Hand-over note after the visit to a food packer

The customer packs dry food on several lines and stacks the cartons by hand. They want a palletizing cobot: a six-axis arm on a lifting column, with a twin vacuum gripper. They will run the machines themselves and pay for their own repairs, so their fitters must be able to change a failed drive with hand tools within two hours, from a small stock of spares. With the other sites we expect 400 machines a year.

What it must do:
- Stack cartons of 400 x 300 x 250 mm, up to 6 kg each, always upright. The arm's rating is 10 kg, gripper included.
- Fill a 1200 x 800 pallet, 144 mm high, to 2.2 m overall. The pallet's near long side stands 200 mm in front of the arm's turning axis.
- Place six cartons a minute.
- Drop neither arm, column nor carton when the power fails. Compressed air stays on.

Where it stands:
- Its base may take 500 x 500 mm of concrete floor, held by M12 anchors.
- At most 180 kg, because it is brought in with a small stacker.
- Dry hall with cardboard dust and some splashing at arm height: IP54 for the arm.
- People walk up to it without a fence, so ISO 10218 and ISO/TS 15066 apply.

What it connects to:
- Our control cabinet, which gives 48 V and 24 V DC. Average draw of arm and lift together: 750 W.
- Air at 6 bar.
- Other grippers will follow, so the tool face must be ISO 9409-1-50-4-M6.

Price: the customer compares us with two years of one packer's wages. That leaves us about 22,000 euros of works cost without the cabinet. Processes and suppliers are open.

## Design

**From the pallet to the arm and the stroke**

The farthest carton centre lies 800 mm out and 450 mm along, 918 mm from the turning axis. A carton drawn up against the heads' rests has its top 324 mm below the wrist's level axis, so the first layer (144 + 250 mm) puts that axis 718 mm over the floor.

I take links of 612 and 572 mm. With the wrist's 120 mm step outward and the arm's 174 mm sideways offset, the far corner leaves 781 mm between shoulder and wrist, measured level. The stretched links then span √(1184² − 781²) = 890 mm in height, so the shoulder must come down to 1,608 mm. For the top layer its 150 mm housing should pass over a 2,200 mm stack, which asks for 2,275 mm. That is about 670 mm of stroke at the least. I choose 900 mm, from 1,503 to 2,403 mm, so the elbow stays bent at both ends.

**A ram that rises out of its column**

An arm on a carriage outside a fixed mast is simpler, but the mast would stand over 2 m high inside the arm's turning circle. A ram that carries the arm on its head leaves the full turn free.

The ram could slide on plastic pads inside the column. Play of 0.1 mm over a 234 mm guide becomes 0.6 mm at 1.3 m reach, and the column would need a machined bore over its whole height. Instead the ram's foot is bolted to a carriage on four preloaded runner blocks. These run on two size 20 rails on a mast behind it. The casing is then only a cover of 2 mm sheet, which suits the price.

The arm never swings upright with a carton, so the hardest case is J1 braking at 400 N m with the arm stretched and loaded. With about 27 kg m of mass moment and 30 kg m² of inertia, it pushes sideways with 400 × 27 / 30 = 360 N. The shoulder is 1.34 m above the carriage, so the carriage sees 480 N m. Over a block spacing of 140 mm that is 1.7 kN a block; with the other moments it comes to about 4 kN, against 27 kN rated.

Mast and ram are sawn from their own aluminium extrusions. In steel, the same sections would add about 50 kg and break the mass limit.

**Lifting 62 kg and holding it without a belt**

Arm, load, ram and carriage weigh about 62 kg, or 610 N. A 25 x 20 ball screw turns this into 610 × 0.020 / 2π = 1.9 N m. The 400 W servo motor gives 1.27 × 90/20 = 5.7 N m at the screw through a toothed belt, and 3,000 rpm allows 222 mm/s; I use 200.

A brake in the motor would hold nothing once the belt breaks. So an 8 N m spring-applied brake sits on the screw itself.

**Six joints from three sizes**

Six tailored joints would be lighter, but they mean six castings and six spares. I use three sizes with one layout: large for J1 and J2, medium for J3, small for the wrists. Each has a strain wave reducer with a crossed roller bearing and a frameless 48 V motor on a hollow shaft.

- J2, arm level and stretched: 9.81 × (10 × 1.30 + 4.5 × 1.25 + 4.6 × 0.95 + 12.2 × 0.3) = 262 N m. The motor gives 3.2 × 120 × 0.8 = 307 N m; the joint is rated 300, with a peak of 400.
- J1 carries no weight in its turning direction. Its 400 N m peak accelerates 30 kg m² to 120°/s in 0.16 s.
- J3: about 110 N m needed, 140 rated.
- J4: up to about 17 N m with the carton upright, since the stem hangs 120 mm out from its axis and the crossbar sits 15 mm off the stem; 40 rated. J5 and J6 have the same drive and see less.

The link masses are estimates. The bearings' tilting ratings are to be confirmed with the supplier.

**A brake 1.5 mm thick**

A friction brake holds at any angle, but needs a magnet right round the hollow shaft. I use an eight-armed spring steel star on the motor shaft. A sprung pin rises into its path when a small solenoid behind the motor loses power. Disc springs let the star slip at 3.2, 1.5 or 0.65 N m, near each joint's peak. J2 needs 262 / 120 = 2.2 N m to hold. That counts on a friction of 0.12; at 0.08 the large star slips at 2.1 N m, so the slip torque must be measured, and stronger disc springs fitted if it falls short.

The price is free travel of up to 45° of motor. That is 0.38° at J2 and J3 and 0.45° at J4, so a stretched arm can sink by 8.5 + 4.5 + 1 = 14 mm before the pins catch. With four arms it would be 28 mm, which could crush a hand between carton and stack. The wire guards have a lip only 18 mm wide, or 10 mm at the wrists, which passes between two arms as the bearing shield goes on. Eight arms weigh more than four and strike the pin harder. They also leave it half the time to rise: at full speed one passes every 3.1 ms at J2 and every 2.1 ms at J3, in which the spring's 1.5 N lifts the 10 g of pin and plunger by 0.7 and 0.3 mm at most. So the stop from full speed has to show that the pin catches, and that star and pin bear it. If it doesn't catch, spring and solenoid must be stronger. The force that 14 mm of sink leaves on a hand must be measured before release.

**Castings, tubes and sheet at 400 a year**

- Joint housings, 400 to 1,200 a year per size, are gravity die-cast in A356 round a core, then milled. The elbow, one per arm, is sand-cast.
- Upper arm and forearm are drawn tubes, 110 x 4 and 85 x 2.5 mm, bonded and screwed on to spigots.
- Caps are moulded in PC-ABS on a slanted rim, with a foam gasket beneath.
- Casing, duct and hatch are laser-cut stainless sheet.
- Flanges, shafts and cable tubes are turned.
- Reducers, motors, bearings, rails, screw and ejectors are bought.

**Gripping a carton by its lid**

Two heads carry four 54 mm bellows cups each, and each head has its own ejector. If leaky board leaves only 0.3 bar, a head pulls with 4 × 2,290 mm² × 0.03 N/mm² = 275 N against 59 N of carton. Whether one head alone holds a carton at rest is to be tested: its middle hangs 115 mm to the side, so it tips off the head's rests, and once the outer cups are pressed flat, the two inner ones carry 59 × 162 / 94 = 102 N of their 137 N. The valves are open without power, so the cups keep holding while air flows. The heads are acetal and the frame is aluminium, for an estimated 2.7 kg.

**Wires inside, hoses outside**

Power and bus run through the hollow joints as loose silicone wires, which take the twist. The hoses can't follow: a wrist's bore is 10 mm, and a 4.5 mm wire bundle plus one 6 mm hose already needs 10.5. So two hoses run in conduits on the arm tubes and are held on every link, which gives each loop the slack of one joint. Beside the column, a conduit with wires and hoses hangs in a U inside a duct and rolls as the ram moves.

**Building it, and changing a joint**

The mast with its rails goes on the foot plate, then the drive on its deck, then ram and carriage. The deck is tightened with the ram run down, which lines the screw up with the rails. The casing is lowered over all this. The arm follows from the foot outward, wires threaded at each step, then the gripper. The caps close last.

Each link is centred by a spigot and held by a ring of radial screws under a rubber band. To change a joint, the fitter opens the caps, unplugs the leads, cuts the ties on wires and hoses, takes the contacts out of the bus plugs that don't pass the cable tubes, pulls the bands at the joint's two seams aside and removes 12 to 20 screws. Lift motor, belt and grease nipple are reached through a hatch.

**Check against the brief**

- 10 kg rating: met by the drives on the estimated masses; J2 needs 262 of 300 N m. The joint bearings are to be confirmed. Carton and gripper make 8.7 kg.
- Pallet: met. With the lift at its lower switch the arm reaches 1,021 mm at first-layer height, against 918 needed. At the top the shoulder housing clears a 2.2 m stack by 128 mm.
- Carton size: met. With the heads 230 mm apart the cups span 230 + 94 + 54 = 378 mm on a 400 mm carton, so the conveyor must present it within 11 mm lengthways, which the customer has yet to confirm. Heads 250 mm apart would leave 1 mm, and cartons aren't that exact.
- Six a minute: to be tested. A 500 mm lift move and back takes at least 5 of the 10 s.
- Power failure: met by calculation for the column at rest, with 8 N m of brake against 1.9. The arm at rest sinks up to 14 mm, and then holds only if the stars' friction is confirmed; a stop from full speed is to be tested. The carton holds while air stays on.
- Base: met, 430 x 440 mm of 500 x 500; its front edge is 135 mm from the axis. With the lift up, J1's braking and the arm's weight pull 360 × 2.4 / (2 × 0.31) + 262 / (2 × 0.38) = 1.7 kN on one M12 anchor, to be confirmed for the customer's concrete.
- Mass: met, about 144 of 180 kg by estimate.
- IP54: rubber bands, slide rings and gaskets are provided on the arm; to be tested. Casing and duct are unsealed.
- 750 W: not shown. I count 350 for the arm, a mere estimate, and at most 400 for the lift, whose load takes 610 × 0.2 = 122 W while it rises. The average has to be measured over full cycles.
- Tool face: met, with four M6 on a 50 mm circle, a 63 mm collar, a 31.5 mm recess and a 6 mm pin hole.
- Work without a fence: missed. Contact is sensed from motor current, which is to be tested. At 120°/s the stretched arm carries ½ × 30 × 2.1² = 66 J, too much for a blow that is sensed only when it lands, so release waits for safety laser scanners that slow arm and lift before anyone comes within reach, also from behind the stack, which hides people from a scanner at the column. The model doesn't have them: their number, places and fields have to be worked out, and the slow speed from ISO/TS 15066. The risk assessment under ISO 10218, and the proof that stop and speed limit survive a single fault, are open too. That speed costs cartons while people are near.
- Two-hour repair: to be tested.
- Works cost: not costed; quotes for 400 a year must be set against the 22,000 euros. Three shared joint sizes, the sheet casing and stock tubes serve it; the laser scanners add to it.

Three weak spots remain. The joints have no hard stops, and near a full turn the outside hoses bend tighter than is good for them. The control must keep the work away from those ends, and the gripper clear of the column, which J2 can swing it against.

design.py (build123d, millimetres) builds the pieces and their assembly, and ends with product, the parts list, where each made piece names the folder of its shop programs. Its other words: bodies: what moves as one, the first standing still; joins: how the copies of a body hold; joints: a tree, each at 0 in the pose drawn; stops: copies that meet at the end of a range; couples: gears, screws, belts and cables; followers: pushed along until they touch; springs: their two ends; order: each copy with the way it comes from, and how far; show: about six seconds of the product at work; stands: false if it is held, hung or bolted down; mounted: what a wall, door or bench holds; yearly: how many are made in a year; spec: the ratings, loads, sizes and flows of such a product; drives: what moves each axis; tools: tool points with their payload; harnesses: wires and cables with their ends, holds and runs, cut to length. Part 1 of 4:

FILE: design.py
"""Six-axis palletizing cobot on a lifting column, with a twin vacuum gripper."""

import math
from dataclasses import dataclass
from functools import cache

from build123d import *


# ---------------------------------------------------------------- axes and pose
BASE_HEIGHT = 181  # mounting face to J2
UPPER_ARM = 612  # J2 to J3
FOREARM = 572  # J3 to J4
ELBOW_SET = 58  # J3's seam to the forearm's middle
TOOL_REACH = 117  # J5's axis to the tool face
STROKE, OVERTRAVEL = 900, 15  # between the limit switches, and on from each to its stop
TRAVEL = STROKE + 2 * OVERTRAVEL
LIFTED, YAW, ARM_UP, FOREARM_DOWN = 515, 24, 50, 58
ELBOW_SWING = 160  # each way from the stretched arm

# ---------------------------------------------------------------- joint modules
SEAM = 1.2  # between a housing and the socket that its output turns
BLEND = 6  # between barrel and branch
CAP_WALL, CAP_DRAFT = 2.5, 2
NOTCH_FLOOR, NOTCH_EDGE, NOTCH_ROOT = 0.6, 2, 1.3  # radii at a cap's screw notch: its floor, its mouth, and its boss's root inside the cap
GASKET, GASKET_SET = 3, 2  # closed-cell foam, free and squeezed
GATE_LIFT, GATE_RELIEF_W, GATE_RELIEF_OUT = 1.2, 7, 0.2  # a shallow relief in a cap's rim keeps the gate's scar off the gasket
SLIDE_RING, BAND_SQUEEZE = 1, 0.5  # the band presses the greased ring on to the next housing, and the two seal the seam
BAND_WALL, BAND_STRETCH = 3.5, 1.022
SEAL_W, WEB = 4, 12.5
END_TURNS = 4  # winding beyond the stator's stack
SHIELD, BOARD, STAR = 4, 1.6, 1.5  # thicknesses
STAR_ARMS, STAR_TIP, STAR_FLARE = 8, 3, 6  # light arms, which flare into the hub and spring as they strike the pin
STAR_TURN = 5  # as built, the guard's lip then passes between two arms, and the pin has room to rise beside one
STAR_GAP = 0.75  # between the running star and the solenoid's rod
SNAP_RING, SNAP_GROOVE = 1.2, 1.3  # DIN 471 ring and its groove, for shafts of 18 and 22
PIN_D, PIN_LEN, PIN_HEAD_D, PIN_HEAD, PIN_TRAVEL, PIN_SPARE = 6, 18, 9, 2.5, 3.5, 0.3  # brake pin
SPRING_D, SPRING_WIRE, SPRING_COILS, SPRING_FITTED, SPRING_FREE = 5.4, 0.4, 9, 9, 16.5  # 0.9 N with the pin up, 1.7 N with it down
SOLENOID_D, SOLENOID_LEN, BRAKE_ANGLE = 15, 28, 120
PLUNGER_D, PLUNGER_LEN, PUSH_ROD_D, POLE = 7, 14, 2.5, 8
GUARD_WALL, GUARD_FOOT, GUARD_REACH, GUARD_POST = 1.2, 1.5, 7.5, 9  # between the wires and the brake star
GUARD_LIP = 6  # what its lip leaves free at each side of the wire channel
READER_GAP, MOTOR_READER_H, OUTPUT_READER_H = 0.4, 1.2, 0.9
MOTOR_RING_D, MOTOR_READER_R = 46, 54 * 1.2 / math.pi  # AS5306: 54 pairs of 1.2 poles
OUTPUT_RING_D, OUTPUT_READER_R, RING_LIP = 34, 32 * 1.5 / math.pi - 3.6 / 2, 0.7  # iC-MU150: 32 pairs of 1.5 poles, the nonius track 3.6 inside them
SADDLE_H, SADDLE_FLOOR, SADDLE_FEET = 9, 3, 14  # screw-on tie mount for the hoses
DOWEL_D, DOWEL_LEN, DOWEL_HOLE = 3, 8, 3.1  # clocks each spigot in its socket, whose hole leaves the centring to the spigot
DOWEL_PLAY, DOWEL_SLOT = 0.02, 0.6  # of a pair of dowels, one slips into a hole and the other into a slot that is this much longer
BOARD_HOLE = 14  # for the wires from the cable tube
SPIGOT_PLAY, GLUE_PLAY, PRESS = 0.05, 0.04, 0.012  # on the diameter; the press fit is that of a ground m5 seat or an N6 bore


@dataclass(frozen=True)
class Screws:
    """A ring of like screws."""
    m: float
    length: int
    count: int
    circle: float = 0


@dataclass(frozen=True)
class Bearing:
    number: str
    bore: int
    outside: int
    width: int
    land: float  # over the inner ring


@dataclass(frozen=True)
class Shaft:
    """The diameters of a motor shaft and of what sits on it."""
    seal_d: int
    front: Bearing
    star_d: int
    rear: Bearing
    tube_d: int
    tube_bore: int
    steady: Bearing  # carries the cable tube's encoder end in the shaft
    flange_d: int
    screws: Screws


B6803, B6804, B6805 = Bearing("6803", 17, 26, 5, 19.9), Bearing("6804", 20, 32, 7, 23.8), Bearing("6805", 25, 37, 7, 28.8)
B6701, B6702 = Bearing("6701", 12, 18, 4, 13.8), Bearing("6702", 15, 21, 4, 16.8)
ARM_SHAFT = Shaft(28, B6805, 22, B6804, 16, 13, B6702, 44, Screws(3, 8, 4, 36))
WRIST_SHAFT = Shaft(22, B6804, 18, B6803, 13, 10, B6701, 36, Screws(3, 8, 3, 29))


class Module:
    """One size of joint. z runs from the seam at the output to the cap, x along the branch."""

    def __init__(self, **sizes):
        vars(self).update(sizes)
        self.r, self.branch_d, self.seat_d = self.d / 2, self.d - 4, self.d - 6
        self.socket_floor = SEAM + self.socket_depth
        self.dowel_r = self.socket_d / 2 - 4.5
        self.socket = Pos(self.branch_x, 0, self.branch_z) * Rot(0, 90, 0)
        self.rim = Pos(0, 0, self.rim_z) * Rot(0, -self.rim_slant, 0)
        self.web_z = self.gear_z + self.gear_len
        self.stator_z = self.web_z + WEB + 0.5
        self.stator_top = self.stator_z + self.stator_len
        self.star_z, self.ledge_z = self.stator_top + 1, self.stator_top + 3.5
        self.discs_z = self.star_z - 2 * self.disc_set
        self.groove_z = self.star_z + STAR + SNAP_RING - SNAP_GROOVE  # the disc springs press the ring on to the far flank
        self.pin_r = self.stator_d / 2 + 6
        self.star_d, self.chamber_d = 2 * (self.pin_r - STAR_GAP) - PUSH_ROD_D, 2 * self.pin_r - 1
        self.pin_z = self.ledge_z - PIN_TRAVEL - PIN_HEAD
        self.brake = Rot(0, 0, BRAKE_ANGLE) * Pos(self.pin_r, 0, 0)
        self.board_z = self.ledge_z + SHIELD + self.pillars.length
        self.rear_top = self.ledge_z + 2 + self.shaft.rear.width
        self.steady_z = self.star_z - 9
        self.motor_ring_z, self.output_ring_z = (self.board_z - reader - READER_GAP for reader in (MOTOR_READER_H, OUTPUT_READER_H))
        self.post_top = self.board_z + BOARD + self.post_len
        self.channel_z = self.branch_z - 8
        self.guard_x = self.chamber_d / 2
        self.guard = Pos(self.guard_x, 0, self.ledge_z + SHIELD)
        self.post_y = self.channel / 4


# The motors are wound for 40 V at top speed. rated is at most motor_torque x ratio x 0.8; peak takes 30 to 40 % more current and stays under the gear's repeated peak torque.
# disc: outside, bore, thickness and free height of the brake's disc springs. At disc_set, on the flat of their curve, they give 1130, 510 and 280 N.
# With MoS2 paste on both faces (friction 0.12) the stars slip at 3.2, 1.5 and 0.65 N m: about the joint's peak, and half of what the gear bears for a moment.
LARGE = Module(name="Large", d=150, branch_z=80, branch_x=96, rim_z=144, rim_slant=12, top=168, top_slant=3, cap_round=9,
               socket_d=130, socket_depth=13, ring=Screws(5, 16, 10), room_d=141, channel=30, notch_x=56, bus_d=6.4, saddle_angle=180, shaft=ARM_SHAFT,
               gear=32, gear_d=136, pitch_d=80, gear_z=5.5, bearing_w=22, gear_len=48, gear_screws=Screws(5, 60, 12, 125),
               hub_d=96, pilot_d=56, dish_d=100, dish=8, hub_screws=Screws(6, 25, 10, 80),
               stator_d=110, stator_len=40, rotor_d=68, pillars=Screws(3, 14, 3, 129), post_len=25, arm_root=13, disc=(45, 22.4, 1.1, 2.5), disc_set=1.45, shield_play=0.15,
               motor_torque=3.2, amps=20, ratio=120, stator_grams=720, rotor_grams=230, gear_grams=2700, rated=300, peak=400, speed=120)
MEDIUM = Module(name="Medium", d=116, branch_z=64, branch_x=74, rim_z=112, rim_slant=14, top=138, top_slant=3, cap_round=9,
                socket_d=98, socket_depth=11, ring=Screws(4, 12, 8), room_d=108, channel=30, notch_x=41, bus_d=5.7, saddle_angle=None, shaft=ARM_SHAFT,
                gear=25, gear_d=106, pitch_d=64, gear_z=4.5, bearing_w=17, gear_len=37, gear_screws=Screws(4, 45, 8, 96),
                hub_d=72, pilot_d=42, dish_d=74, dish=7, hub_screws=Screws(5, 20, 8, 60),
                stator_d=80, stator_len=29, rotor_d=48, pillars=Screws(3, 14, 3, 98), post_len=18, arm_root=14, disc=(45, 22.4, 0.9, 2.05), disc_set=1.2, shield_play=0.15,
                motor_torque=1.5, amps=14, ratio=120, stator_grams=345, rotor_grams=100, gear_grams=1250, rated=140, peak=185, speed=180)
SMALL = Module(name="Small", d=90, branch_z=56, branch_x=64, rim_z=92, rim_slant=16, top=118, top_slant=4, cap_round=7,
               socket_d=74, socket_depth=9, ring=Screws(3, 10, 6), room_d=82, channel=22, notch_x=31, bus_d=4.5, saddle_angle=270, shaft=WRIST_SHAFT,
               gear=20, gear_d=80, pitch_d=50, gear_z=3.5, bearing_w=14, gear_len=30, gear_screws=Screws(3, 35, 8, 72),
               hub_d=54, pilot_d=30, dish_d=54, dish=6, hub_screws=Screws(4, 16, 6, 44),
               stator_d=54, stator_len=27, rotor_d=34, pillars=Screws(2.5, 12, 3, 72), post_len=12, arm_root=7, disc=(35.5, 18.3, 0.7, 1.55), disc_set=0.9, shield_play=0.05,
               motor_torque=0.5, amps=4, ratio=100, stator_grams=135, rotor_grams=46, gear_grams=600, rated=40, peak=56, speed=180)
MODULES = (LARGE, MEDIUM, SMALL)


# ---------------------------------------------------------------- links
@dataclass(frozen=True)
class Tube:
    d: int
    wall: float
    length: float
    lap: int  # over the spigot at each end
    screws: Screws

    @property
    def spigot_r(self):
        return self.d / 2 - self.wall - 0.15  # room for the glue and for the raw bore's scatter


SHOULDER_END, ELBOW_END, WRIST_END = 46, 20, 18  # what shows of the tube ends
ELBOW_NECK = 84  # J3's axis to the forearm tube
ELBOW_BORE, ELBOW_WALL, SPIGOT_WALL = 68, 5, 6
UPPER_TUBE = Tube(110, 4, UPPER_ARM - LARGE.branch_x - MEDIUM.branch_x - SHOULDER_END - ELBOW_END, 30, Screws(4, 10, 6))
FORE_TUBE = Tube(85, 2.5, FOREARM - SMALL.branch_x - WRIST_END - ELBOW_NECK, 25, Screws(3, 8, 6))
FOOT_D, FOOT_RIM, FOOT_HEIGHT = 190, 14, BASE_HEIGHT - LARGE.branch_z
FOOT_DOWEL_DEPTH = 9
FOOT_BORE = 144  # leaves 4 of wall behind the scallops
FOOT_BOLTS, FOOT_DOWEL, SCALLOP_D = Screws(8, 25, 4, 170), 8, 18
FOOT_PORT_Z, FOOT_PORT_SEAT, FOOT_PORT_M, FOOT_PORT_FACE = 36, 84, 25, 42  # M25 x 1.5 for the conduit fitting and the hose coupling
FOOT_PORT_ANGLES = (180, 90)
TOOL_FACE = TOOL_REACH - SMALL.branch_z
TOOL_SCREWS, TOOL_PILOT, TOOL_RECESS, TOOL_PIN = Screws(6, 20, 4, 50), 63, 31.5, 6  # ISO 9409-1-50-4-M6
TOOL_FLOOR, TOOL_SOCKET_Z = 46, 24
TOOL_BOARD_D, TOOL_ROOM_D, TOOL_PILLARS = 56, 78, Screws(2.5, 5, 2, 48)

# ---------------------------------------------------------------- gripper
SPACER_D, SPACER = 90, 18
STEM_D, STEM, STEM_SEAT, STEM_PITCH = 32, 122, 3, 18
STEM_DOWEL, STEM_DOWEL_LEN, STEM_DOWEL_PITCH = 5, 16, 16  # two at each end clock the gripper and carry J6's torque
STEM_DOWEL_DEPTH = STEM_DOWEL_LEN / 2 + 0.5  # in the spacer and the crossbar
BAR_LEN, BAR_W, BAR_H = 320, 25, 20
BAR_SET = 15  # the stem to the crossbar's middle
BAR_SLOT, BAR_SLOTS = 14, ((-86, -44), (14, 86))  # lightening slots, clear of the heads' screws
HEAD_PITCH, HEAD_L, HEAD_W, HEAD_H, HEAD_ROUND, LID = 230, 148, 96, 18, 10, 6
REST_L, REST_W, REST_H = 36, 12, 26
CUP_X, CUP_Y, CUP_D, CUP_H, CUP_LIP = 47, 28, 54, 46, 18
CHANNEL_W, CHANNEL_DEPTH = 14, 7  # vacuum channels
RECESS_W, RECESS, HEAD_GASKET_W, HEAD_GASKET = 22, 1.2, 21.4, 1.5  # the lid lands on the head and squeezes its gasket by a fifth
HEAD_SCREW_PITCH, LID_SCREW_GRID = 24, (66, 86, 3, 2)
G14, G14_PITCH = 13.16, 1.337  # ISO 228 G1/4
EJECTOR_L, EJECTOR_W, EJECTOR_H, VALVE_H = 70, 22, 16, 11

# ---------------------------------------------------------------- lift
PAD, PAD_L, PAD_W, PAD_PITCH, ANCHOR_D = 8, 90, 100, 310, 14
PLATE_L, PLATE_W, PLATE = 340, 440, 20
PLATE_TOP = PAD + PLATE
FLANGE_L, FLANGE_W, FLANGE, FLANGE_GRID = 316, 420, 5, (130, 398, 3, 2)
CASING_W, CASING_WALL, CASING_ROUND = 300, 2, 6
CASING_D, CASING_Y, CASING_FRONT, CASING_TOP = 370, 85, 230, 1220  # its depth, its middle, its front half's depth, its height
CASING_LID, LID_SPIGOT, LID_GAP, LID_SCREW = 8, 6, 1, 35  # the lid sits on the mast, and only steadies the casing
CASING_LEN = CASING_TOP - CASING_LID - LID_GAP - PLATE_TOP - FLANGE
RAM, RAM_WALL, RAM_ROUND, RAM_PORTS = 150, 5, 6, 126
RAM_CORNER, RAM_SEAT, NIPPLE_Z = (33, 21), 0.5, 20  # its solid corners; what is milled off for the carriage; the ball nut's grease nipple
DECK_POST, DECK_POST_D, DECK_GRID = 50, 20, (180, 116, 2, 2)
DECK, DECK_L, DECK_W, DECK_BORE, SCREW_Y = 20, 206, 142, 42, -8
DECK_TOP = PLATE_TOP + DECK_POST + DECK
BUFFER_D, BUFFER_H, BUFFER_X = 40, 60, 56
NUT_PLATE, NUT_PLATE_W = 15, 145
RAM_CAP, RAM_CAP_H, RAM_CLEAR = 154, 28, 29  # at the lowest, a finger has room under the cap
RAM_Z = DECK_TOP + BUFFER_H + NUT_PLATE + LIFTED
RAM_TOP = CASING_TOP + RAM_CLEAR + LIFTED
CARRIAGE, CARRIAGE_W, CARRIAGE_H, CARRIAGE_LOW = 20, 250, 234, PLATE_TOP + 6
CARRIAGE_Z = CARRIAGE_LOW + CARRIAGE_H / 2 + LIFTED
RAM_SCREW_GRID, RAM_SCREW_Z = (100, 32, 2, 3), 48  # the carriage's screws, over the ram's foot
EAR, EAR_H, EAR_Z = 14, 30, -35  # on the carriage, for the limit switches
RAIL_W, RAIL_H, RAIL_LEN, RAIL_PITCH, RAIL_SCREWS, RAIL_FOOT = 20, 17.5, 1170, 60, 20, 9  # ISO 12090-1 size 20 profile rail
BLOCK_W, BLOCK_LEN, BLOCK_H, BLOCK_HOLES = 44, 93.5, 30, (32, 36, 2, 2)  # its runner block, with an oil reservoir
RAIL_SPAN, BLOCK_SPAN, RAIL_SEAT, RAIL_PLAY = 200, 140, 1, 0.06
RAIL_Y = RAM / 2 - RAM_SEAT + CARRIAGE + BLOCK_H
MAST_W, MAST_D, MAST_WALL, MAST_CORNER, MAST_PORTS = 240, 120, 4, (27, 21), (220, 100, 2, 2)
MAST_Y, MAST_LEN = RAIL_Y - RAIL_SEAT + MAST_D / 2, CASING_TOP - CASING_LID - LID_SPIGOT - PLATE_TOP
BUMPER_D, BUMPER_H = 15, PLATE_TOP + MAST_LEN - CARRIAGE_LOW - CARRIAGE_H - TRAVEL  # the top stop
ADAPTER, ADAPTER_FLOOR, ADAPTER_PILOT, ADAPTER_SCREWS = 30, 14, 60, Screws(8, 30, 6, 110)
MOUNT_Z = RAM_TOP + RAM_CAP_H + ADAPTER
SCREW_D, SCREW_LEAD, SCREW_LEN, JOURNAL_D, PULLEY_SEAT = 25, 20, 1040, 20, 17  # ball screw
NUT_D, NUT_SCREWS = 40, Screws(6, 25, 6, 51)  # DIN 69051 flange nut
SUPPORT_H, SUPPORT_SCREWS = 52, Screws(6, 35, 4, 70)  # FK20 support unit
BRAKE_D, BRAKE_H, BRAKE_SUNK, BRAKE_SCREWS, BRAKE_LEAD_Y = 94, 19, 6, Screws(4, 25, 3, 85), -40  # on the ball screw, under the deck
MOTOR_X, MOTOR_W, MOTOR_LEN, MOTOR_PILOT, MOTOR_SHAFT, MOTOR_SCREWS = 111, 60, 105, 50, 14, Screws(5, 16, 4, 70)
SLED, SLED_L, SLED_W, SLED_X, SLED_WING, SLED_SLIDE, SLED_GRID = 10, 88, 92, 99, 20, 4, (24, 80, 2, 2)  # the motor's plate, which two screws jack outward
SLED_SCREW_X, WING_X, JACK_SCREW = 80, 116, 30
BELT_PITCH, BELT_W, BELT_Z, MOTOR_TEETH, SCREW_TEETH = 5, 15, DECK_TOP - DECK - 24, 20, 90  # HTD 525-5M-15
HUB_Z, HUB_WALL = BELT_W / 2 + 7, 9  # a pulley's set screw from the belt's middle
KEY, KEY_SUNK, SCREW_KEY, SCREW_KEY_Z, MOTOR_KEY, MOTOR_KEY_Z = 5, 3, 40, -42, 22, -17  # DIN 6885 A: lengths, and middles from the deck's top and the motor's face
WASHERS = {6: (6.4, 12, 1.6), 10: (10.5, 20, 2)}  # ISO 7089
HATCH_Z, HATCH_W, HATCH_H, HATCH, HATCH_LAP = 170, 152, 264, 2, 12  # motor, belt and grease nipple are reached through it
HATCH_SOCKETS = {"power": (-22, 100, 20), "encoder": (22, 100, 16)}  # across, up, hole
SWITCH_Y, SWITCH_REACH = RAIL_Y - BLOCK_H - CARRIAGE / 2, STROKE / 2 + EAR_H / 2 + 3
SWITCH_ZS = [CARRIAGE_Z + EAR_Z - LIFTED + TRAVEL / 2 + side * SWITCH_REACH for side in (-1, 1)]
DUCT_W, DUCT_WALL, DUCT_TOP = 60, 2, CASING_TOP - 36
DUCT_D, DUCT_LEN = 350, 880
DUCT_BREAK = 0.3  # the edges of its open ends, which hands and the conduit meet, are broken by hand
DUCT_SOCKET_Z, DUCT_AIR_Z, DUCT_CLIP_Z = 58, 22, 230  # below its top
CONDUIT_D, CONDUIT_X = 35, -(CASING_W + DUCT_W) / 2
CLIP_H, CLIP_W = 32, 22  # a conduit clip's foot to its middle; its width
ELBOW_DROP, ELBOW_BEND = 68, 30  # right-angle conduit fitting
COUPLING_LEN, COUPLING_PITCH = 14, 12
BRACKET, BRACKET_W, BRACKET_LEG, BRACKET_BEND, BRACKET_ROUND, BRACKET_EYE = 2.5, 56, 26, 2.5, 20, CONDUIT_D + 6
CLAMP_W, CLAMP_BOSS, POST_LEN, POST_D = 12, 10, 12, 22
UPPER_CLAMPS, FORE_CLAMPS = (172, 310, 490), (116, 466)  # from J2 and from J3

# ---------------------------------------------------------------- features that many pieces share
PITCH = {2.5: 0.45, 3: 0.5, 4: 0.7, 5: 0.8, 6: 1.0, 8: 1.25, 10: 1.5}
CLEAR = {2.5: 2.9, 3: 3.4, 4: 4.5, 5: 5.5, 6: 6.6, 8: 9, 10: 11}
HEAD = {2.5: 4.5, 3: 5.5, 4: 7, 5: 8.5, 6: 10, 8: 13, 10: 16}
UP, DOWN = (Align.CENTER, Align.CENTER, Align.MIN), (Align.CENTER, Align.CENTER, Align.MAX)
FLIP = Rot(180, 0, 0)
REAR = Rot(-90, 0, 0)  # z turned to +y


@dataclass
class Holes:
    """Like holes, each along -z of its place. With a pitch they are tapped."""
    places: list
    d: float
    depth: float
    pitch: float = 0
    blind: bool = False
    reamed: bool = False
    sink: float = 0  # a 90 degree countersink's diameter
    counterbore: tuple = ()  # diameter, depth

    @property
    def drill_d(self):
        return round((self.d - self.pitch - 0.2 * self.reamed) * 20 + 0.01) / 20

    @property
    def drill_depth(self):
        return self.depth + self.blind * (2 * self.pitch + 0.5 * self.reamed)


def tapped(places, m, depth, blind=True):
    return Holes(places, m, depth, PITCH[m], blind)


def level(z):
    return Pos(0, 0, z)


def circle_of(screws, z, facing=Rot(), start=None):
    """Places on a bolt circle, half a pitch off the x axis unless start says otherwise."""
    start = 180 / screws.count if start is None else start
    return [level(z) * Rot(0, 0, start + 360 * k / screws.count) * Pos(screws.circle / 2, 0, 0) * facing for k in range(screws.count)]


def radial(count, r, z):
    """Places round a cylinder that look outward."""
    return circle_of(Screws(0, 0, count, 2 * r), z, Rot(0, 90, 0))


def grid(dx, dy, nx, ny, z=0.0, facing=Rot()):
    return [Pos((i - (nx - 1) / 2) * dx, (j - (ny - 1) / 2) * dy, z) * facing for i in range(nx) for j in range(ny)]


def within(frame, places):
    return [frame * place for place in places]


def drill(*patterns):
    """Cuts the holes into the part that is being built."""
    for holes in patterns:
        r, core = holes.d / 2, holes.drill_d / 2
        mouth = [(r, 0)]
        if holes.sink:
            mouth = [(holes.sink / 2 + 0.3, 0.3), (r, r - holes.sink / 2)]
        if holes.counterbore:
            wide, deep = holes.counterbore
            mouth = [(wide / 2, 0), (wide / 2, -deep), (r, -deep)]
        end = [(0, -holes.depth)]
        if holes.blind:
            end = [(core, -holes.depth), (core, -holes.drill_depth), (0, -holes.drill_depth - 0.6 * core)]
        cutter = turned([(0, 0.5), (mouth[0][0], 0.5), *mouth, (r, -holes.depth), *end])
        add([place * cutter for place in holes.places], mode=Mode.SUBTRACT)


def half_section(corners, plane=Plane.XZ):
    """The sketch through corners (r, z). A third number chamfers that corner, or rounds it if negative."""
    with BuildSketch(plane) as section:
        Polygon(*dict.fromkeys(corner[:2] for corner in corners), align=None)
        for r, z, size in (corner for corner in corners if len(corner) == 3):
            vertex = section.vertices().sort_by_distance((r, z, 0))[0]
            chamfer(vertex, size) if size > 0 else fillet(vertex, -size)
    return section.sketch


def turned(corners):
    with BuildPart() as part:
        revolve(half_section(corners), Axis.Z)
    return part.part


def ring(inside, outside, height, z=0.0):
    return turned([(inside / 2, z), (outside / 2, z), (outside / 2, z + height), (inside / 2, z + height)])


def slab(length, width, corner, z=0.0, x=0.0, y=0.0):
    """The sketch of a rectangle with round corners."""
    with BuildSketch(Plane.XY.offset(z)) as outline:
        with Locations((x, y)):
            RectangleRounded(length, width, corner)
    return outline.sketch


def hexagon(flats, z=0.0):
    with BuildSketch(Plane.XY.offset(z)) as outline:
        RegularPolygon(flats / 2, 6, major_radius=False, rotation=30)
    return outline.sketch


def dowel_slot(pair, d):
    """The sketch of the second dowel's slot, which points at the first."""
    first, second = pair
    with BuildSketch(Plane(second.position, second.position - first.position, Plane(second).z_dir)) as outline:
        SlotCenterToCenter(DOWEL_SLOT, d + DOWEL_PLAY)
    return outline.sketch


def socket_corners(s):
    """The mouth that takes a spigot, from the band's seat over the end face to the socket's floor."""
    return [(s.seat_d / 2, -s.socket_floor), (s.seat_d / 2, -SEAM), (s.socket_d / 2, -SEAM, 0.5), (s.socket_d / 2, -s.socket_floor)]


def socket_cut(s):
    return turned([(s.r + 5, 5), (s.r + 5, -s.socket_floor), *socket_corners(s), (0, -s.socket_floor), (0, 5)])


def ring_places(s, r):
    return radial(s.ring.count, r, 0.3 - SEAM - s.socket_depth / 2)


def socket_holes(s, at=Pos()):
    wall = (s.seat_d - s.socket_d) / 2
    return [Holes(within(at, ring_places(s, s.seat_d / 2)), CLEAR[s.ring.m], wall + 0.5, sink=2.24 * s.ring.m + 0.4),
            Holes([at * Pos(s.dowel_r, 0, -s.socket_floor)], DOWEL_HOLE, 3.5, blind=True, reamed=True)]


def spigot_holes(s, wall=0.0):
    """Threads for a socket's screws, through a wall or else blind, and the dowel's hole."""
    depth = wall + 0.5 if wall else s.ring.length - (s.seat_d - s.socket_d) / 2 + 1.5
    return [tapped(ring_places(s, s.socket_d / 2), s.ring.m, depth, blind=not wall),
            Holes([Pos(s.dowel_r, 0, -s.socket_floor) * FLIP], DOWEL_D, DOWEL_LEN - 3, blind=True, reamed=True)]


# ---------------------------------------------------------------- made pieces of a joint
@cache
def housing_skin(s):
    """Barrel and branch with their blend, each longer than the housing."""
    with BuildPart() as skin:
        with Locations(level(-20) * Rot(0, 0, 180)):
            Cylinder(s.r, s.top + 40, align=UP)
        with Locations(level(s.branch_z) * Rot(0, 90, 0)):
            Cylinder(s.branch_d / 2, s.branch_x + 20, align=UP)
        fillet([e for e in skin.edges() if e.geom_type not in (GeomType.LINE, GeomType.CIRCLE)], BLEND)
    return skin.part


def housing_bores(s):
    """From the gear's bore through the bearing seat, stator seat and brake chamber to the board's room."""
    seat, stack_z = (s.shaft.front.outside + GLUE_PLAY) / 2, s.stator_z + END_TURNS
    lip_z = s.web_z + SEAL_W + s.shaft.front.width
    return [(s.gear_d / 2 + 0.5, 0), (s.gear_d / 2, 0.5), (s.gear_d / 2, s.web_z), (seat, s.web_z, 0.5), (seat, lip_z), (seat - 2, lip_z),
            (seat - 2, s.web_z + WEB), (s.stator_d / 2 - 2, s.web_z + WEB), (s.stator_d / 2 - 2, stack_z), (s.stator_d / 2, stack_z),
            (s.stator_d / 2, s.stator_top - END_TURNS, 0.5), (s.chamber_d / 2, s.stator_top - END_TURNS), (s.chamber_d / 2, s.ledge_z),
            (s.room_d / 2, s.ledge_z), (s.room_d / 2, s.top + 10)]


@cache
def branch_room(s):
    """The cored hollow of the branch, and the wire channel that leads from it past the stator."""
    r = s.socket_d / 2 - 3
    with BuildPart() as room:
        with BuildSketch(Plane.YZ.offset(0.5 * s.r)):
            with Locations((0, s.branch_z)):
                Circle(r)
            with Locations((0, s.branch_z - r)):
                Rectangle(s.d, 14, mode=Mode.SUBTRACT)  # a land for the dowel
        extrude(amount=s.branch_x - 0.5 * s.r)
        Cylinder(s.r, s.top, rotation=(0, 0, 180), align=UP, mode=Mode.SUBTRACT)
        with BuildSketch(Plane.YZ.offset(s.stator_d / 2 - 8)):
            with Locations((0, s.channel_z)):
                RectangleRounded(s.channel, s.branch_z + r - 2 - s.channel_z, 5, align=(Align.CENTER, Align.MIN))
        extrude(amount=s.r + 10 - s.stator_d / 2)
    return room.part


def saddle_seat(s):
    """On the barrel, where a tie mount's screw goes in; x runs toward the cap."""
    return Rot(0, 0, s.saddle_angle) * Pos(s.r, 0, s.branch_z) * Rot(0, 90, 0) * Rot(0, 0, 180)


def housing_holes(s):
    return [tapped(circle_of(s.gear_screws, s.web_z, FLIP), s.gear_screws.m, s.gear_screws.length - s.gear_len + 1.5),
            tapped(circle_of(s.pillars, s.ledge_z), s.pillars.m, 7),
            Holes([s.brake * level(s.pin_z - PIN_SPARE)], PIN_D, PIN_LEN + SPRING_FITTED - PIN_SPARE - 0.9, blind=True, reamed=True, sink=PIN_D + 1.2),
            *([tapped([saddle_seat(s)], 4, 9)] if s.saddle_angle else []),
            *socket_holes(s, s.socket)]


@cache
def make_housing(s):
    with BuildPart() as housing:
        add(housing_skin(s))
        split(bisect_by=Plane.XY)
        split(bisect_by=Plane(s.rim), keep=Keep.BOTTOM)
        split(bisect_by=Plane(s.socket), keep=Keep.BOTTOM)
        revolve(half_section([(0, 0), *housing_bores(s), (0, s.top + 10)]), Axis.Z, mode=Mode.SUBTRACT)
        add(branch_room(s), mode=Mode.SUBTRACT)
        add(s.socket * socket_cut(s), mode=Mode.SUBTRACT)
        with Locations(s.brake * level(s.pin_z - PIN_SPARE)):
            Cylinder(PIN_HEAD_D / 2 + 0.5, 10, align=UP, mode=Mode.SUBTRACT)
        drill(*housing_holes(s))
    return housing.part


def cap_dome(s, inset):
    """The cap's outside, or with an inset its inside, from well below the rim."""
    low = s.rim_z - s.r * math.tan(math.radians(s.rim_slant)) - 10
    r, height = s.r + 0.9 - inset, s.top + 10 - low
    with BuildPart() as dome:
        with Locations(level(low)):
            Cone(r, r - height * math.tan(math.radians(CAP_DRAFT)), height, align=UP)
        split(bisect_by=Plane(level(s.top - inset) * Rot(0, -s.top_slant, 0)), keep=Keep.BOTTOM)
        fillet(dome.faces().sort_by(Axis.Z)[-1].edges(), s.cap_round - inset)
    return dome.part


def cap_notches(s, grown):
    """The notches in which the cap's screws sit, or grown, the walls round them."""
    with BuildPart() as notches:
        with BuildSketch(Plane.XY.offset(s.post_top + CAP_WALL - grown)):
            with PolarLocations(s.pillars.circle / 2 + 10, s.pillars.count, 180 / s.pillars.count):
                SlotCenterToCenter(20, HEAD[s.pillars.m] + 1.5 + 2 * grown)
        extrude(amount=25, taper=-CAP_DRAFT)
        fillet(notches.edges().group_by(Axis.Z)[0], NOTCH_FLOOR + grown)
    return notches.part


@cache
def notched_dome(s, inset):
    with BuildPart() as dome:
        add(cap_dome(s, inset))
        add(cap_notches(s, inset), mode=Mode.SUBTRACT)
        fillet(dome.edges(Select.NEW), NOTCH_ROOT if inset else NOTCH_EDGE)
    return dome.part


def gate_place(s):
    """Over the lowest point of the cap's rim, and parallel to it."""
    x, slant = -s.r - GATE_RELIEF_OUT, math.radians(s.rim_slant)
    return Pos(x, 0, x * math.tan(slant) + (GASKET_SET + GATE_LIFT) / math.cos(slant)) * s.rim


def gate_relief(s):
    """From the rim's outer edge outward."""
    with BuildPart() as relief:
        with BuildSketch(Plane(gate_place(s))):
            Rectangle(s.r, GATE_RELIEF_W, align=(Align.MAX, Align.CENTER))
        extrude(amount=-2 * GATE_LIFT, taper=-5)
    return relief.part


def make_cap(s):
    with BuildPart() as cap:
        add(notched_dome(s, 0))
        add(notched_dome(s, CAP_WALL), mode=Mode.SUBTRACT)
        split(bisect_by=Plane(s.rim * level(GASKET_SET)))
        add(gate_relief(s), mode=Mode.SUBTRACT)
        drill(Holes(circle_of(s.pillars, s.post_top + CAP_WALL), CLEAR[s.pillars.m], CAP_WALL))
    return cap.part


def make_gasket(s):
    stretch = 1 / math.cos(math.radians(s.rim_slant))
    with BuildPart() as gasket:
        with BuildSketch():
            Ellipse(s.r * stretch, s.r)
            Ellipse(s.room_d / 2 * stretch, s.room_d / 2, mode=Mode.SUBTRACT)
        extrude(amount=GASKET)
    return gasket.part


def make_band(s):
    bore = round(2 * s.seat_d / BAND_STRETCH) / 2  # as cut, before it is stretched on to its seat
    return ring(bore, bore + 2 * BAND_WALL, s.socket_floor - SLIDE_RING + BAND_SQUEEZE)


def make_slide_ring(s):
    return ring(s.socket_d + 0.6, s.d - 1, SLIDE_RING)


def output_flange_section(s):
    face, rim, pilot, tube = -s.socket_floor, (s.socket_d - SPIGOT_PLAY) / 2, (s.pilot_d - SPIGOT_PLAY) / 2, (s.shaft.tube_d + GLUE_PLAY) / 2
    bore = s.shaft.tube_bore / 2
    return [(bore, face + s.dish), (s.dish_d / 2, face + s.dish), (s.dish_d / 2, face, 0.5), (rim, face, 0.8), (rim, -0.5), (s.hub_d / 2, -0.5),
            (s.hub_d / 2, s.gear_z), (pilot, s.gear_z), (pilot, s.gear_z + 4, 0.5), (tube, s.gear_z + 4, 0.5), (tube, face + s.dish + 3), (bore, face + s.dish + 3)]


def output_flange_holes(s):
    return [Holes(circle_of(s.hub_screws, s.dish - s.socket_floor, FLIP), CLEAR[s.hub_screws.m], s.gear_z + s.socket_floor - s.dish), *spigot_holes(s)]


def make_output_flange(s):
    with BuildPart() as flange:
        revolve(half_section(output_flange_section(s)), Axis.Z)
        drill(*output_flange_holes(s))
    return flange.part


def cable_tube_section(s):
    """From its seat in the output flange, through its seal and its bearing, to the output encoder's ring."""
    k, start, step, end = s.shaft, s.dish - s.socket_floor + 3, s.steady_z - 0.3, s.output_ring_z - RING_LIP
    bore, journal = k.tube_bore / 2, k.steady.bore / 2 - 0.005
    return [(bore, start), (k.tube_d / 2, start, 0.3), (k.tube_d / 2, step - 1.5), (journal, step), (journal, end, 0.3), (bore, end)]


def make_cable_tube(s):
    return turned(cable_tube_section(s))


def motor_shaft_section(s, stock=0.0):
    """stock: what is left on the bearing seats for grinding."""
    k, start, groove, end = s.shaft, s.web_z - 6.5, s.groove_z, s.rear_top + 3.5
    steady, shoulder = (k.steady.outside - PRESS) / 2, s.steady_z + k.steady.width
    bore, seat, front, rear = k.tube_d / 2 + 0.5, k.star_d / 2, (k.front.bore + PRESS) / 2 + stock, (k.rear.bore + PRESS) / 2 + stock
    return [(steady + 0.1, start, 0.3), (k.flange_d / 2 - 0.02, start, 0.4), (k.flange_d / 2 - 0.02, start + 3), (k.seal_d / 2, start + 3),
            (k.seal_d / 2, s.web_z + SEAL_W, 0.4), (front, s.web_z + SEAL_W), (front, s.discs_z, 0.3), (seat, s.discs_z),
            (seat, groove), (seat - 0.5, groove), (seat - 0.5, groove + SNAP_GROOVE), (seat, groove + SNAP_GROOVE),  # DIN 471 groove
            (seat, s.ledge_z + 2), (rear, s.ledge_z + 2), (rear, end, 0.3), (bore, end),
            (bore, shoulder), (steady, shoulder), (steady, s.steady_z - 0.5), (steady + 0.1, s.steady_z - 1)]


def motor_shaft_holes(s):
    return [Holes(circle_of(s.shaft.screws, s.web_z - 3.5), CLEAR[s.shaft.screws.m], 3)]


def make_motor_shaft(s):
    with BuildPart() as shaft:
        revolve(half_section(motor_shaft_section(s)), Axis.Z)
        drill(*motor_shaft_holes(s))
    return shaft.part


def shield_section(s):
    seat, floor, rim = s.shaft.rear.outside / 2, s.shaft.rear.width + 2.5, (s.room_d - s.shield_play) / 2
    return [(seat, 0, 0.5), (rim, 0, 0.5), (rim, SHIELD), (seat + 3, SHIELD), (seat + 3, floor + 1.2, 0.5), (seat - 2, floor + 1.2), (seat - 2, floor), (seat, floor)]


def guard_screw_places(s, z):
    return within(Pos(-GUARD_REACH / 2 - 0.5, 0, 0), grid(0, 2 * s.post_y, 1, 2, z))


def shield_holes(s):
    return [Holes(circle_of(s.pillars, SHIELD), CLEAR[s.pillars.m], SHIELD), tapped([s.brake * level(SHIELD)], 6, SHIELD, blind=False),
            tapped(within(Pos(s.guard_x, 0, 0), guard_screw_places(s, SHIELD)), 2.5, SHIELD, blind=False)]


def wire_notch(s, x):
    return slab(40, s.channel, 2, x=x + 20)


def make_shield(s):
    with BuildPart() as shield:
        revolve(half_section(shield_section(s)), Axis.Z)
        extrude(wire_notch(s, s.guard_x - 0.8), SHIELD, mode=Mode.SUBTRACT)
        drill(*shield_holes(s))
    return shield.part


def make_wire_guard(s):
    """Walls the brake star off from the wire channel: a foot on the shield (z = 0), a skirt, a lip under the star, and two posts for cable ties."""
    lip, t = s.star_z - 2 - s.ledge_z - SHIELD, GUARD_WALL
    with BuildPart() as guard:
        extrude(half_section([(-GUARD_REACH, 0), (0, 0), (0, lip), (-GUARD_REACH, lip), (-GUARD_REACH, lip - t), (t, lip - t, -1.5), (t, GUARD_FOOT), (-GUARD_REACH, GUARD_FOOT)]),
                s.channel / 2 - 0.5, both=True)
        with Locations((0, -s.channel / 2, lip), (0, s.channel / 2, lip)):
            Box(GUARD_REACH + 1, 2 * GUARD_LIP, 3 * t, align=(Align.MAX, Align.CENTER, Align.CENTER), mode=Mode.SUBTRACT)  # so the lip passes between two arms of the star
        with BuildSketch(Plane.YZ.offset(t)):
            with GridLocations(2 * s.post_y, 0, 2, 1):
                Rectangle(4, GUARD_POST, align=(Align.CENTER, Align.MIN))
                with Locations((0, GUARD_POST)):
                    Rectangle(6, 1.5, align=(Align.CENTER, Align.MAX))
        extrude(amount=-2.5)
        drill(Holes(guard_screw_places(s, GUARD_FOOT), CLEAR[2.5], GUARD_FOOT))
    return guard.part


def make_brake_star(s):
    half, tip = math.pi / STAR_ARMS, s.star_d / 2
    root = s.arm_root / 2 / (math.sin(half) + (s.arm_root - STAR_TIP) / s.star_d * math.cos(half))  # the radius at which two arms meet
    corner, lean = math.hypot(tip, STAR_TIP / 2), math.atan(STAR_TIP / 2 / tip)
    turns = [(2 * k + 1) * half - math.radians(STAR_TURN) for k in range(STAR_ARMS)]
    outline = [(r * math.cos(turn + a), r * math.sin(turn + a), -size) for turn in turns
               for r, a, size in ((corner, -lean, 0.5), (corner, lean, 0.5), (root, half, STAR_FLARE))]
    with BuildPart() as star:
        extrude(half_section(outline, Plane.XY), STAR)
        drill(Holes([level(STAR)], s.shaft.star_d + 0.3, STAR))
    return star.part


def brake_pin_section(stock=0.0):
    """stock: what is left on the shank for grinding."""
    r = PIN_D / 2 - 0.02 + stock
    return [(0, -PIN_LEN), (r, -PIN_LEN, 0.3 + stock), (r, 0, -0.5), (PIN_HEAD_D / 2, 0), (PIN_HEAD_D / 2, PIN_HEAD), (0, PIN_HEAD)]


def make_brake_pin():
    return turned(brake_pin_section())


def make_brake_spring():
    return ring(SPRING_D - 2 * SPRING_WIRE, SPRING_D, SPRING_FITTED)


def make_drive_board(s):
    with BuildPart() as board:
        with BuildSketch():
            Circle(s.room_d / 2 - 1)
            Circle(BOARD_HOLE / 2, mode=Mode.SUBTRACT)
            add(wire_notch(s, s.notch_x), mode=Mode.SUBTRACT)
            with Locations(s.brake * Pos(10, 0, 0)):
                SlotCenterToCenter(20, SOLENOID_D + 2, mode=Mode.SUBTRACT)
        extrude(amount=BOARD)
        drill(Holes(circle_of(s.pillars, BOARD), s.pillars.m + 0.2, BOARD))
    return board.part


# ---------------------------------------------------------------- foot, tubes, elbow, tool flange
def foot_section():
    """z = 0 is J1's seam."""
    floor, base = -LARGE.socket_floor, -FOOT_HEIGHT
    return [(FOOT_BORE / 2, base), (FOOT_D / 2, base, 0.5), (FOOT_D / 2, base + FOOT_RIM, -6), (LARGE.r, floor - 6, -30), (LARGE.r, floor), *socket_corners(LARGE),
            (55, floor), (55, floor - 9), (68, floor - 9, -4), (FOOT_BORE / 2, base + 30)]


def foot_ports():
    return [level(FOOT_PORT_Z - FOOT_HEIGHT) * Rot(0, 0, angle) * Pos(FOOT_PORT_SEAT, 0, 0) * Rot(0, 90, 0) for angle in FOOT_PORT_ANGLES]


def foot_dowels(z, facing=Rot()):
    return grid(FOOT_BOLTS.circle, 0, 2, 1, z, facing)


def foot_slot():
    return dowel_slot(foot_dowels(-FOOT_HEIGHT, FLIP), FOOT_DOWEL)


def foot_holes():
    return [Holes(circle_of(FOOT_BOLTS, -FOOT_HEIGHT, FLIP), 8.5, FOOT_RIM), Holes(foot_dowels(-FOOT_HEIGHT, FLIP)[:1], FOOT_DOWEL + DOWEL_PLAY, FOOT_DOWEL_DEPTH, blind=True, reamed=True),
            Holes(foot_ports(), FOOT_PORT_M, 15, pitch=1.5), *socket_holes(LARGE)]


def make_foot():
    with BuildPart() as foot:
        revolve(half_section(foot_section()), Axis.Z)
        with BuildSketch(Plane.XY.offset(FOOT_RIM - FOOT_HEIGHT)):
            with PolarLocations(FOOT_BOLTS.circle / 2 + 10, FOOT_BOLTS.count, 45):
                SlotCenterToCenter(20, SCALLOP_D)
        extrude(amount=FOOT_HEIGHT, mode=Mode.SUBTRACT)
        with Locations(*foot_ports()):
            Cylinder(FOOT_PORT_FACE / 2, 20, align=UP, mode=Mode.SUBTRACT)
        extrude(foot_slot(), -FOOT_DOWEL_DEPTH, mode=Mode.SUBTRACT)
        drill(*foot_holes())
    return foot.part


def tube_end_bore(s, tube):
    return s.socket_d / 2 - (10 if s is LARGE else 8), tube.spigot_r - SPIGOT_WALL


def tube_end_section(s, tube, length):
    spigot, r, (mouth, bore) = (s.socket_d - SPIGOT_PLAY) / 2, tube.d / 2, tube_end_bore(s, tube)
    return [(mouth, -s.socket_floor, 0.5), (spigot, -s.socket_floor, 0.8), (spigot, 0), (s.r - 1, 0), (s.r - 1, 6, -8), (r, length - 6, -12), (r, length),
            (tube.spigot_r, length), (tube.spigot_r, length + tube.lap, 1), (bore, length + tube.lap, 0.5), (bore, length - 6), (mouth, length - 22)]


def lap_places(tube, r, z):
    return radial(tube.screws.count, r, z)


def tube_end_holes(s, tube, length):
    return [*spigot_holes(s, s.socket_d / 2 - tube_end_bore(s, tube)[0]), tapped(lap_places(tube, tube.spigot_r, length + tube.lap / 2), tube.screws.m, SPIGOT_WALL + 0.5, blind=False)]


def make_tube_end(s, tube, length):
    with BuildPart() as end:
        revolve(half_section(tube_end_section(s, tube, length)), Axis.Z)
        drill(*tube_end_holes(s, tube, length))
    return end.part


def arm_tube_holes(tube):
    places = [*lap_places(tube, tube.d / 2, tube.lap / 2), *lap_places(tube, tube.d / 2, tube.length - tube.lap / 2)]
    return [Holes(places, CLEAR[tube.screws.m], tube.wall + 0.5, sink=2.24 * tube.screws.m)]


def make_arm_tube(tube):
    with BuildPart() as part:
        with BuildSketch():
            Circle(tube.d / 2)
            Circle(tube.d / 2 - tube.wall, mode=Mode.SUBTRACT)
        extrude(amount=tube.length)
        drill(*arm_tube_holes(tube))
    return part.part


NECK = level(-ELBOW_SET) * Rot(0, 90, 0)  # on the elbow: z along the forearm


def elbow_body(r, neck_r, blend, top, neck_end):
    """A round-backed barrel about z with a neck along x."""
    with BuildPart() as body:
        add(Rot(0, 0, 180) * turned([(0, top), (r, top), (r, -ELBOW_SET - r - 13, -20), (0, -ELBOW_SET - r - 16)]))
        with Locations(NECK):
            Cylinder(neck_r, neck_end, align=UP)
        if blend:
            fillet([e for e in body.edges() if e.geom_type not in (GeomType.LINE, GeomType.CIRCLE)], blend)
    return body.part


def elbow_room(top, neck_end):
    return elbow_body(MEDIUM.branch_d / 2 - ELBOW_WALL, ELBOW_BORE / 2, 0, -MEDIUM.socket_floor - 7, neck_end) + ring(0, 2 * MEDIUM.dowel_r - 8, top + 30, -30)


def elbow_holes():
    return [*socket_holes(MEDIUM), tapped(within(NECK, lap_places(FORE_TUBE, FORE_TUBE.spigot_r, ELBOW_NECK + FORE_TUBE.lap / 2)), FORE_TUBE.screws.m, SPIGOT_WALL + 0.5, blind=False)]


def make_elbow():
    with BuildPart() as elbow:
        add(elbow_body(MEDIUM.branch_d / 2, FORE_TUBE.d / 2, BLEND, 0, ELBOW_NECK))
        add(NECK * turned([(0, ELBOW_NECK), (FORE_TUBE.spigot_r, ELBOW_NECK), (FORE_TUBE.spigot_r, ELBOW_NECK + FORE_TUBE.lap, 1), (0, ELBOW_NECK + FORE_TUBE.lap)]))
        add(elbow_room(0, ELBOW_NECK + FORE_TUBE.lap), mode=Mode.SUBTRACT)
        add(socket_cut(MEDIUM), mode=Mode.SUBTRACT)
        drill(*elbow_holes())
    return elbow.part


TOOL_SOCKET = level(-TOOL_SOCKET_Z) * Pos(SMALL.r - 1, 0, 0) * Rot(0, 90, 0)


def tool_flange_section():
    floor = -SMALL.socket_floor
    return [(0, 6 - TOOL_FACE), (TOOL_RECESS / 2, 6 - TOOL_FACE), (TOOL_RECESS / 2, -TOOL_FACE, 0.5), (TOOL_PILOT / 2, -TOOL_FACE, 0.5), (TOOL_PILOT / 2, 6.5 - TOOL_FACE),
            (SMALL.r, 6.5 - TOOL_FACE, -4), (SMALL.r, floor), *socket_corners(SMALL), (29, floor), (29, floor - 7), (TOOL_ROOM_D / 2, floor - 7),
            (TOOL_ROOM_D / 2, 4 - TOOL_FLOOR), (29, 4 - TOOL_FLOOR), (29, -TOOL_FLOOR), (0, -TOOL_FLOOR)]


def tool_pin_place(z, facing=Rot()):
    return Pos(0, TOOL_SCREWS.circle / 2, z) * facing


def tool_flange_holes():
    return [tapped(circle_of(TOOL_SCREWS, -TOOL_FACE, FLIP), TOOL_SCREWS.m, 10), Holes([tool_pin_place(-TOOL_FACE, FLIP)], TOOL_PIN, 6, blind=True, reamed=True),
            tapped(circle_of(TOOL_PILLARS, -TOOL_FLOOR, start=0), TOOL_PILLARS.m, 6),
            Holes([TOOL_SOCKET * level(1)], 8, 9, pitch=0.5, counterbore=(14, 1)), *socket_holes(SMALL)]


def make_tool_flange():
    with BuildPart() as flange:
        revolve(half_section(tool_flange_section()), Axis.Z)
        drill(*tool_flange_holes())
    return flange.part


def make_tool_board():
    with BuildPart() as board:
        Cylinder(TOOL_BOARD_D / 2, BOARD, align=UP)
        drill(Holes(circle_of(TOOL_PILLARS, BOARD, start=0), TOOL_PILLARS.m + 0.2, BOARD))
    return board.part


# ---------------------------------------------------------------- gripper
def spacer_section():
    """z = 0 is the tool face."""
    pilot, seat = (TOOL_RECESS - SPIGOT_PLAY) / 2, STEM_D / 2
    return [(0, STEM_SEAT - SPACER), (seat, STEM_SEAT - SPACER), (seat, -SPACER, 0.5), (SPACER_D / 2, -SPACER, 6), (SPACER_D / 2, 0, 1), (pilot, 0), (pilot, 4, 0.5), (0, 4)]


def stem_places(z, facing=Rot()):
    return grid(STEM_PITCH, 0, 2, 1, z, facing)


def stem_dowel_places(z, facing=Rot()):
    return grid(0, STEM_DOWEL_PITCH, 1, 2, z, facing)


SPACER_DOWELS, BAR_DOWELS = stem_dowel_places(STEM_SEAT - SPACER, FLIP), within(Pos(-BAR_SET, 0, 0), stem_dowel_places(BAR_H))


def dowel_socket(pair):
    return Holes(pair[:1], STEM_DOWEL + DOWEL_PLAY, STEM_DOWEL_DEPTH, blind=True, reamed=True)


def spacer_holes():
    return [Holes(circle_of(TOOL_SCREWS, -SPACER, FLIP), CLEAR[TOOL_SCREWS.m], SPACER, counterbore=(11, 6)), dowel_socket(SPACER_DOWELS),
            Holes(stem_places(4), CLEAR[5], SPACER + 4 - STEM_SEAT, counterbore=(10, 6)), Holes([tool_pin_place(0)], TOOL_PIN, 7, blind=True, reamed=True)]


def make_spacer():
    with BuildPart() as spacer:
        revolve(half_section(spacer_section()), Axis.Z)
        extrude(dowel_slot(SPACER_DOWELS, STEM_DOWEL), -STEM_DOWEL_DEPTH, mode=Mode.SUBTRACT)
        drill(*spacer_holes())
    return spacer.part


def stem_section():
    return [(0, 0), (STEM_D / 2 - 0.05, 0, 0.5), (STEM_D / 2 - 0.05, STEM, 0.5), (0, STEM)]


def stem_holes():
    return [tapped([*stem_places(STEM), *stem_places(0, FLIP)], 5, 14),
            Holes([*stem_dowel_places(STEM), *stem_dowel_places(0, FLIP)], STEM_DOWEL, STEM_DOWEL_LEN / 2, blind=True, reamed=True)]


def make_stem():
    with BuildPart() as stem:
        revolve(half_section(stem_section()), Axis.Z)
        drill(*stem_holes())
    return stem.part


def head_screw_places(z):
    return grid(HEAD_SCREW_PITCH, 0, 2, 1, z)


def crossbar_holes():
    return [Holes(within(Pos(-BAR_SET, 0, 0), stem_places(BAR_H)), CLEAR[5], BAR_H),
            Holes([p for head in grid(HEAD_PITCH, 0, 2, 1) for p in within(head, head_screw_places(BAR_H))], CLEAR[6], BAR_H),
            dowel_socket(BAR_DOWELS)]

def make_crossbar():
    with BuildPart() as bar:
        Box(BAR_LEN, BAR_W, BAR_H, align=UP)
        with BuildSketch():
            for start, end in BAR_SLOTS:
                with Locations(((start + end) / 2, 0)):
                    SlotCenterToCenter(end - start, BAR_SLOT)
        extrude(amount=BAR_H, mode=Mode.SUBTRACT)
        extrude(dowel_slot(BAR_DOWELS, STEM_DOWEL), -STEM_DOWEL_DEPTH, mode=Mode.SUBTRACT)
        drill(*crossbar_holes())
    return bar.part


def cup_places(z):
    return grid(2 * CUP_X, 2 * CUP_Y, 2, 2, z)


def vacuum_channels(width):
    with BuildSketch() as channels:
        with GridLocations(2 * CUP_X, 0, 2, 1):
            SlotCenterToCenter(2 * CUP_Y, width, rotation=90)
        with Locations((0, -CUP_Y)):
            Rectangle(2 * CUP_X, width)
    return channels.sketch


def vacuum_head_holes():
    return [Holes(cup_places(-CHANNEL_DEPTH), G14, HEAD_H - CHANNEL_DEPTH, pitch=G14_PITCH), tapped(grid(*LID_SCREW_GRID), 4, 11), tapped(head_screw_places(0), 6, HEAD_H, False)]


def make_vacuum_head():
    with BuildPart() as head:
        extrude(slab(HEAD_L, HEAD_W, HEAD_ROUND), -HEAD_H)
        with GridLocations(0, HEAD_W - REST_W, 1, 2):
            Box(REST_L, REST_W, HEAD_H + REST_H, align=DOWN)  # the carton is drawn up against these rests
        extrude(vacuum_channels(RECESS_W), -RECESS, mode=Mode.SUBTRACT)
        extrude(vacuum_channels(CHANNEL_W), -CHANNEL_DEPTH, mode=Mode.SUBTRACT)
        drill(*vacuum_head_holes())
    return head.part


def lid_holes():
    return [Holes(grid(*LID_SCREW_GRID, LID), CLEAR[4], LID), Holes(head_screw_places(LID), CLEAR[6], LID), Holes([Pos(0, -CUP_Y, LID)], G14, LID, pitch=G14_PITCH)]


def make_head_lid():
    with BuildPart() as lid:
        extrude(slab(HEAD_L, HEAD_W, HEAD_ROUND), LID)
        drill(*lid_holes())
    return lid.part


def make_head_gasket():
    with BuildPart() as gasket:
        extrude(vacuum_channels(HEAD_GASKET_W), HEAD_GASKET)
        extrude(vacuum_channels(CHANNEL_W), HEAD_GASKET, mode=Mode.SUBTRACT)
    return gasket.part


# ---------------------------------------------------------------- lift
BACK, SIDE = Rot(0, 0, 180) * Rot(90, 0, 0), Rot(0, 0, 90) * Rot(90, 0, 0)  # upright sheets: y up, and z turned to +y or to +x
FRONT = Rot(90, 0, 0)  # or to -y
PLATE_AT, MAST_AT, DECK_AT = Pos(0, CASING_Y, PAD), Pos(0, MAST_Y, PLATE_TOP), Pos(0, SCREW_Y, DECK_TOP)


def make_anchor_pad():
    with BuildPart() as pad:
        extrude(slab(PAD_L, PAD_W, 10), PAD)
        drill(Holes([Pos(PAD_L / 2 - 25, 0, PAD)], ANCHOR_D, PAD))
    return pad.part


def mast_screw_holes(at, thickness):
    return Holes(within(at, grid(*MAST_PORTS)), CLEAR[10], thickness, sink=22.4)


def foot_plate_holes():
    return [tapped(grid(*FLANGE_GRID, PLATE), 8, PLATE, False), tapped(within(Pos(0, SCREW_Y - CASING_Y, 0), grid(*DECK_GRID, PLATE)), 10, PLATE, False),
            mast_screw_holes(Pos(0, MAST_Y - CASING_Y, 0) * FLIP, PLATE)]


def foot_plate_outline():
    return slab(PLATE_L, PLATE_W, 15)


def make_foot_plate():
    with BuildPart() as plate:
        extrude(foot_plate_outline(), PLATE)
        drill(*foot_plate_holes())
    return plate.part


def hollow(width, depth, wall, corner):
    """The sketch of an extrusion's void, which leaves its corners solid for screws."""
    x, y, inner_x, inner_y = width / 2 - wall, depth / 2 - wall, width / 2 - corner[0], depth / 2 - corner[1]
    quarter = [(x, inner_y, -3), (inner_x, inner_y, -6), (inner_x, y, -3)]
    half = quarter + [(-a, b, r) for a, b, r in reversed(quarter)]
    return half_section(half + [(-a, -b, r) for a, b, r in half], Plane.XY)


def rail_places():
    """On the mast: the floors of the two seats, which are milled in one set-up."""
    return within(Pos(0, RAIL_Y - MAST_Y, MAST_LEN / 2 - 2) * FRONT, grid(RAIL_SPAN, 0, 2, 1))


def rail_screw_places(z):
    return grid(0, RAIL_PITCH, 1, RAIL_SCREWS, z)


def mast_threads():
    return [tapped([p for rail in rail_places() for p in within(rail, rail_screw_places(0))], 5, 12.5),
            tapped([*grid(*MAST_PORTS, MAST_LEN), *grid(*MAST_PORTS, 0, FLIP)], 10, 28, blind=False)]


def make_mast():
    with BuildPart() as mast:
        extrude(slab(MAST_W, MAST_D, MAST_WALL), MAST_LEN)
        extrude(hollow(MAST_W, MAST_D, MAST_WALL, MAST_CORNER), MAST_LEN, mode=Mode.SUBTRACT)
        with Locations(*rail_places()):
            Box(RAIL_W + RAIL_PLAY, MAST_LEN + 10, 2 * RAIL_SEAT, align=UP, mode=Mode.SUBTRACT)
        drill(Holes(grid(*MAST_PORTS, MAST_LEN), mast_threads()[1].drill_d, MAST_LEN), *mast_threads())
    return mast.part


CARRIAGE_AT = Pos(0, RAIL_Y - BLOCK_H, CARRIAGE_Z) * FRONT


def carriage_outline():
    with BuildSketch() as outline:
        Rectangle(CARRIAGE_W, CARRIAGE_H)
        with Locations((CARRIAGE_W / 2, EAR_Z)):
            Rectangle(2 * EAR, EAR_H)
        roots = [v for v in outline.vertices() if abs(v.X - CARRIAGE_W / 2) < 1 and abs(v.Y) < CARRIAGE_H / 2 - 1]
        fillet(roots, 9)
        fillet([v for v in outline.vertices() if abs(v.Y) > CARRIAGE_H / 2 - 1 or v.X > CARRIAGE_W / 2 + EAR - 1], 3)
    return outline.sketch


def block_screw_places(z):
    return [p for block in grid(RAIL_SPAN, BLOCK_SPAN, 2, 2) for p in within(block, grid(*BLOCK_HOLES, z))]


def ram_screw_places(z, facing=Rot()):
    """On the carriage."""
    return within(Pos(0, RAM_Z + RAM_SCREW_Z - CARRIAGE_Z, 0), grid(*RAM_SCREW_GRID, z, facing))


def bumper_places():
    return within(Pos(0, CARRIAGE_H / 2, CARRIAGE / 2), grid(RAIL_SPAN, 0, 2, 1, facing=REAR))


def carriage_holes():
    return [Holes(block_screw_places(CARRIAGE), CLEAR[5], CARRIAGE), Holes(ram_screw_places(CARRIAGE), CLEAR[8], CARRIAGE), tapped(bumper_places(), 4, 12)]


def make_carriage():
    """z = 0 is the face on the runner blocks."""
    with BuildPart() as carriage:
        extrude(carriage_outline(), CARRIAGE)
        drill(*carriage_holes())
    return carriage.part


def buffer_places():
    return grid(2 * BUFFER_X, 0, 2, 1)


def sled_screw_places(z):
    return within(Pos(SLED_SCREW_X, 0, 0), grid(*SLED_GRID, z))


def deck_outline():
    with BuildSketch() as outline:
        Rectangle(DECK_L, DECK_W)
        with Locations((MOTOR_X - SLED_SLIDE - MOTOR_W / 2 - 0.5, 0)):
            Rectangle(MOTOR_W, MOTOR_W + 4, align=(Align.MIN, Align.CENTER), mode=Mode.SUBTRACT)
        fillet(outline.vertices(), 7)
    return outline.sketch


def deck_slots():
    return [place * Pos(1 - SLED_SLIDE / 2, 0, 0) * SlotCenterToCenter(SLED_SLIDE + 2, 7) for place in sled_screw_places(0)]
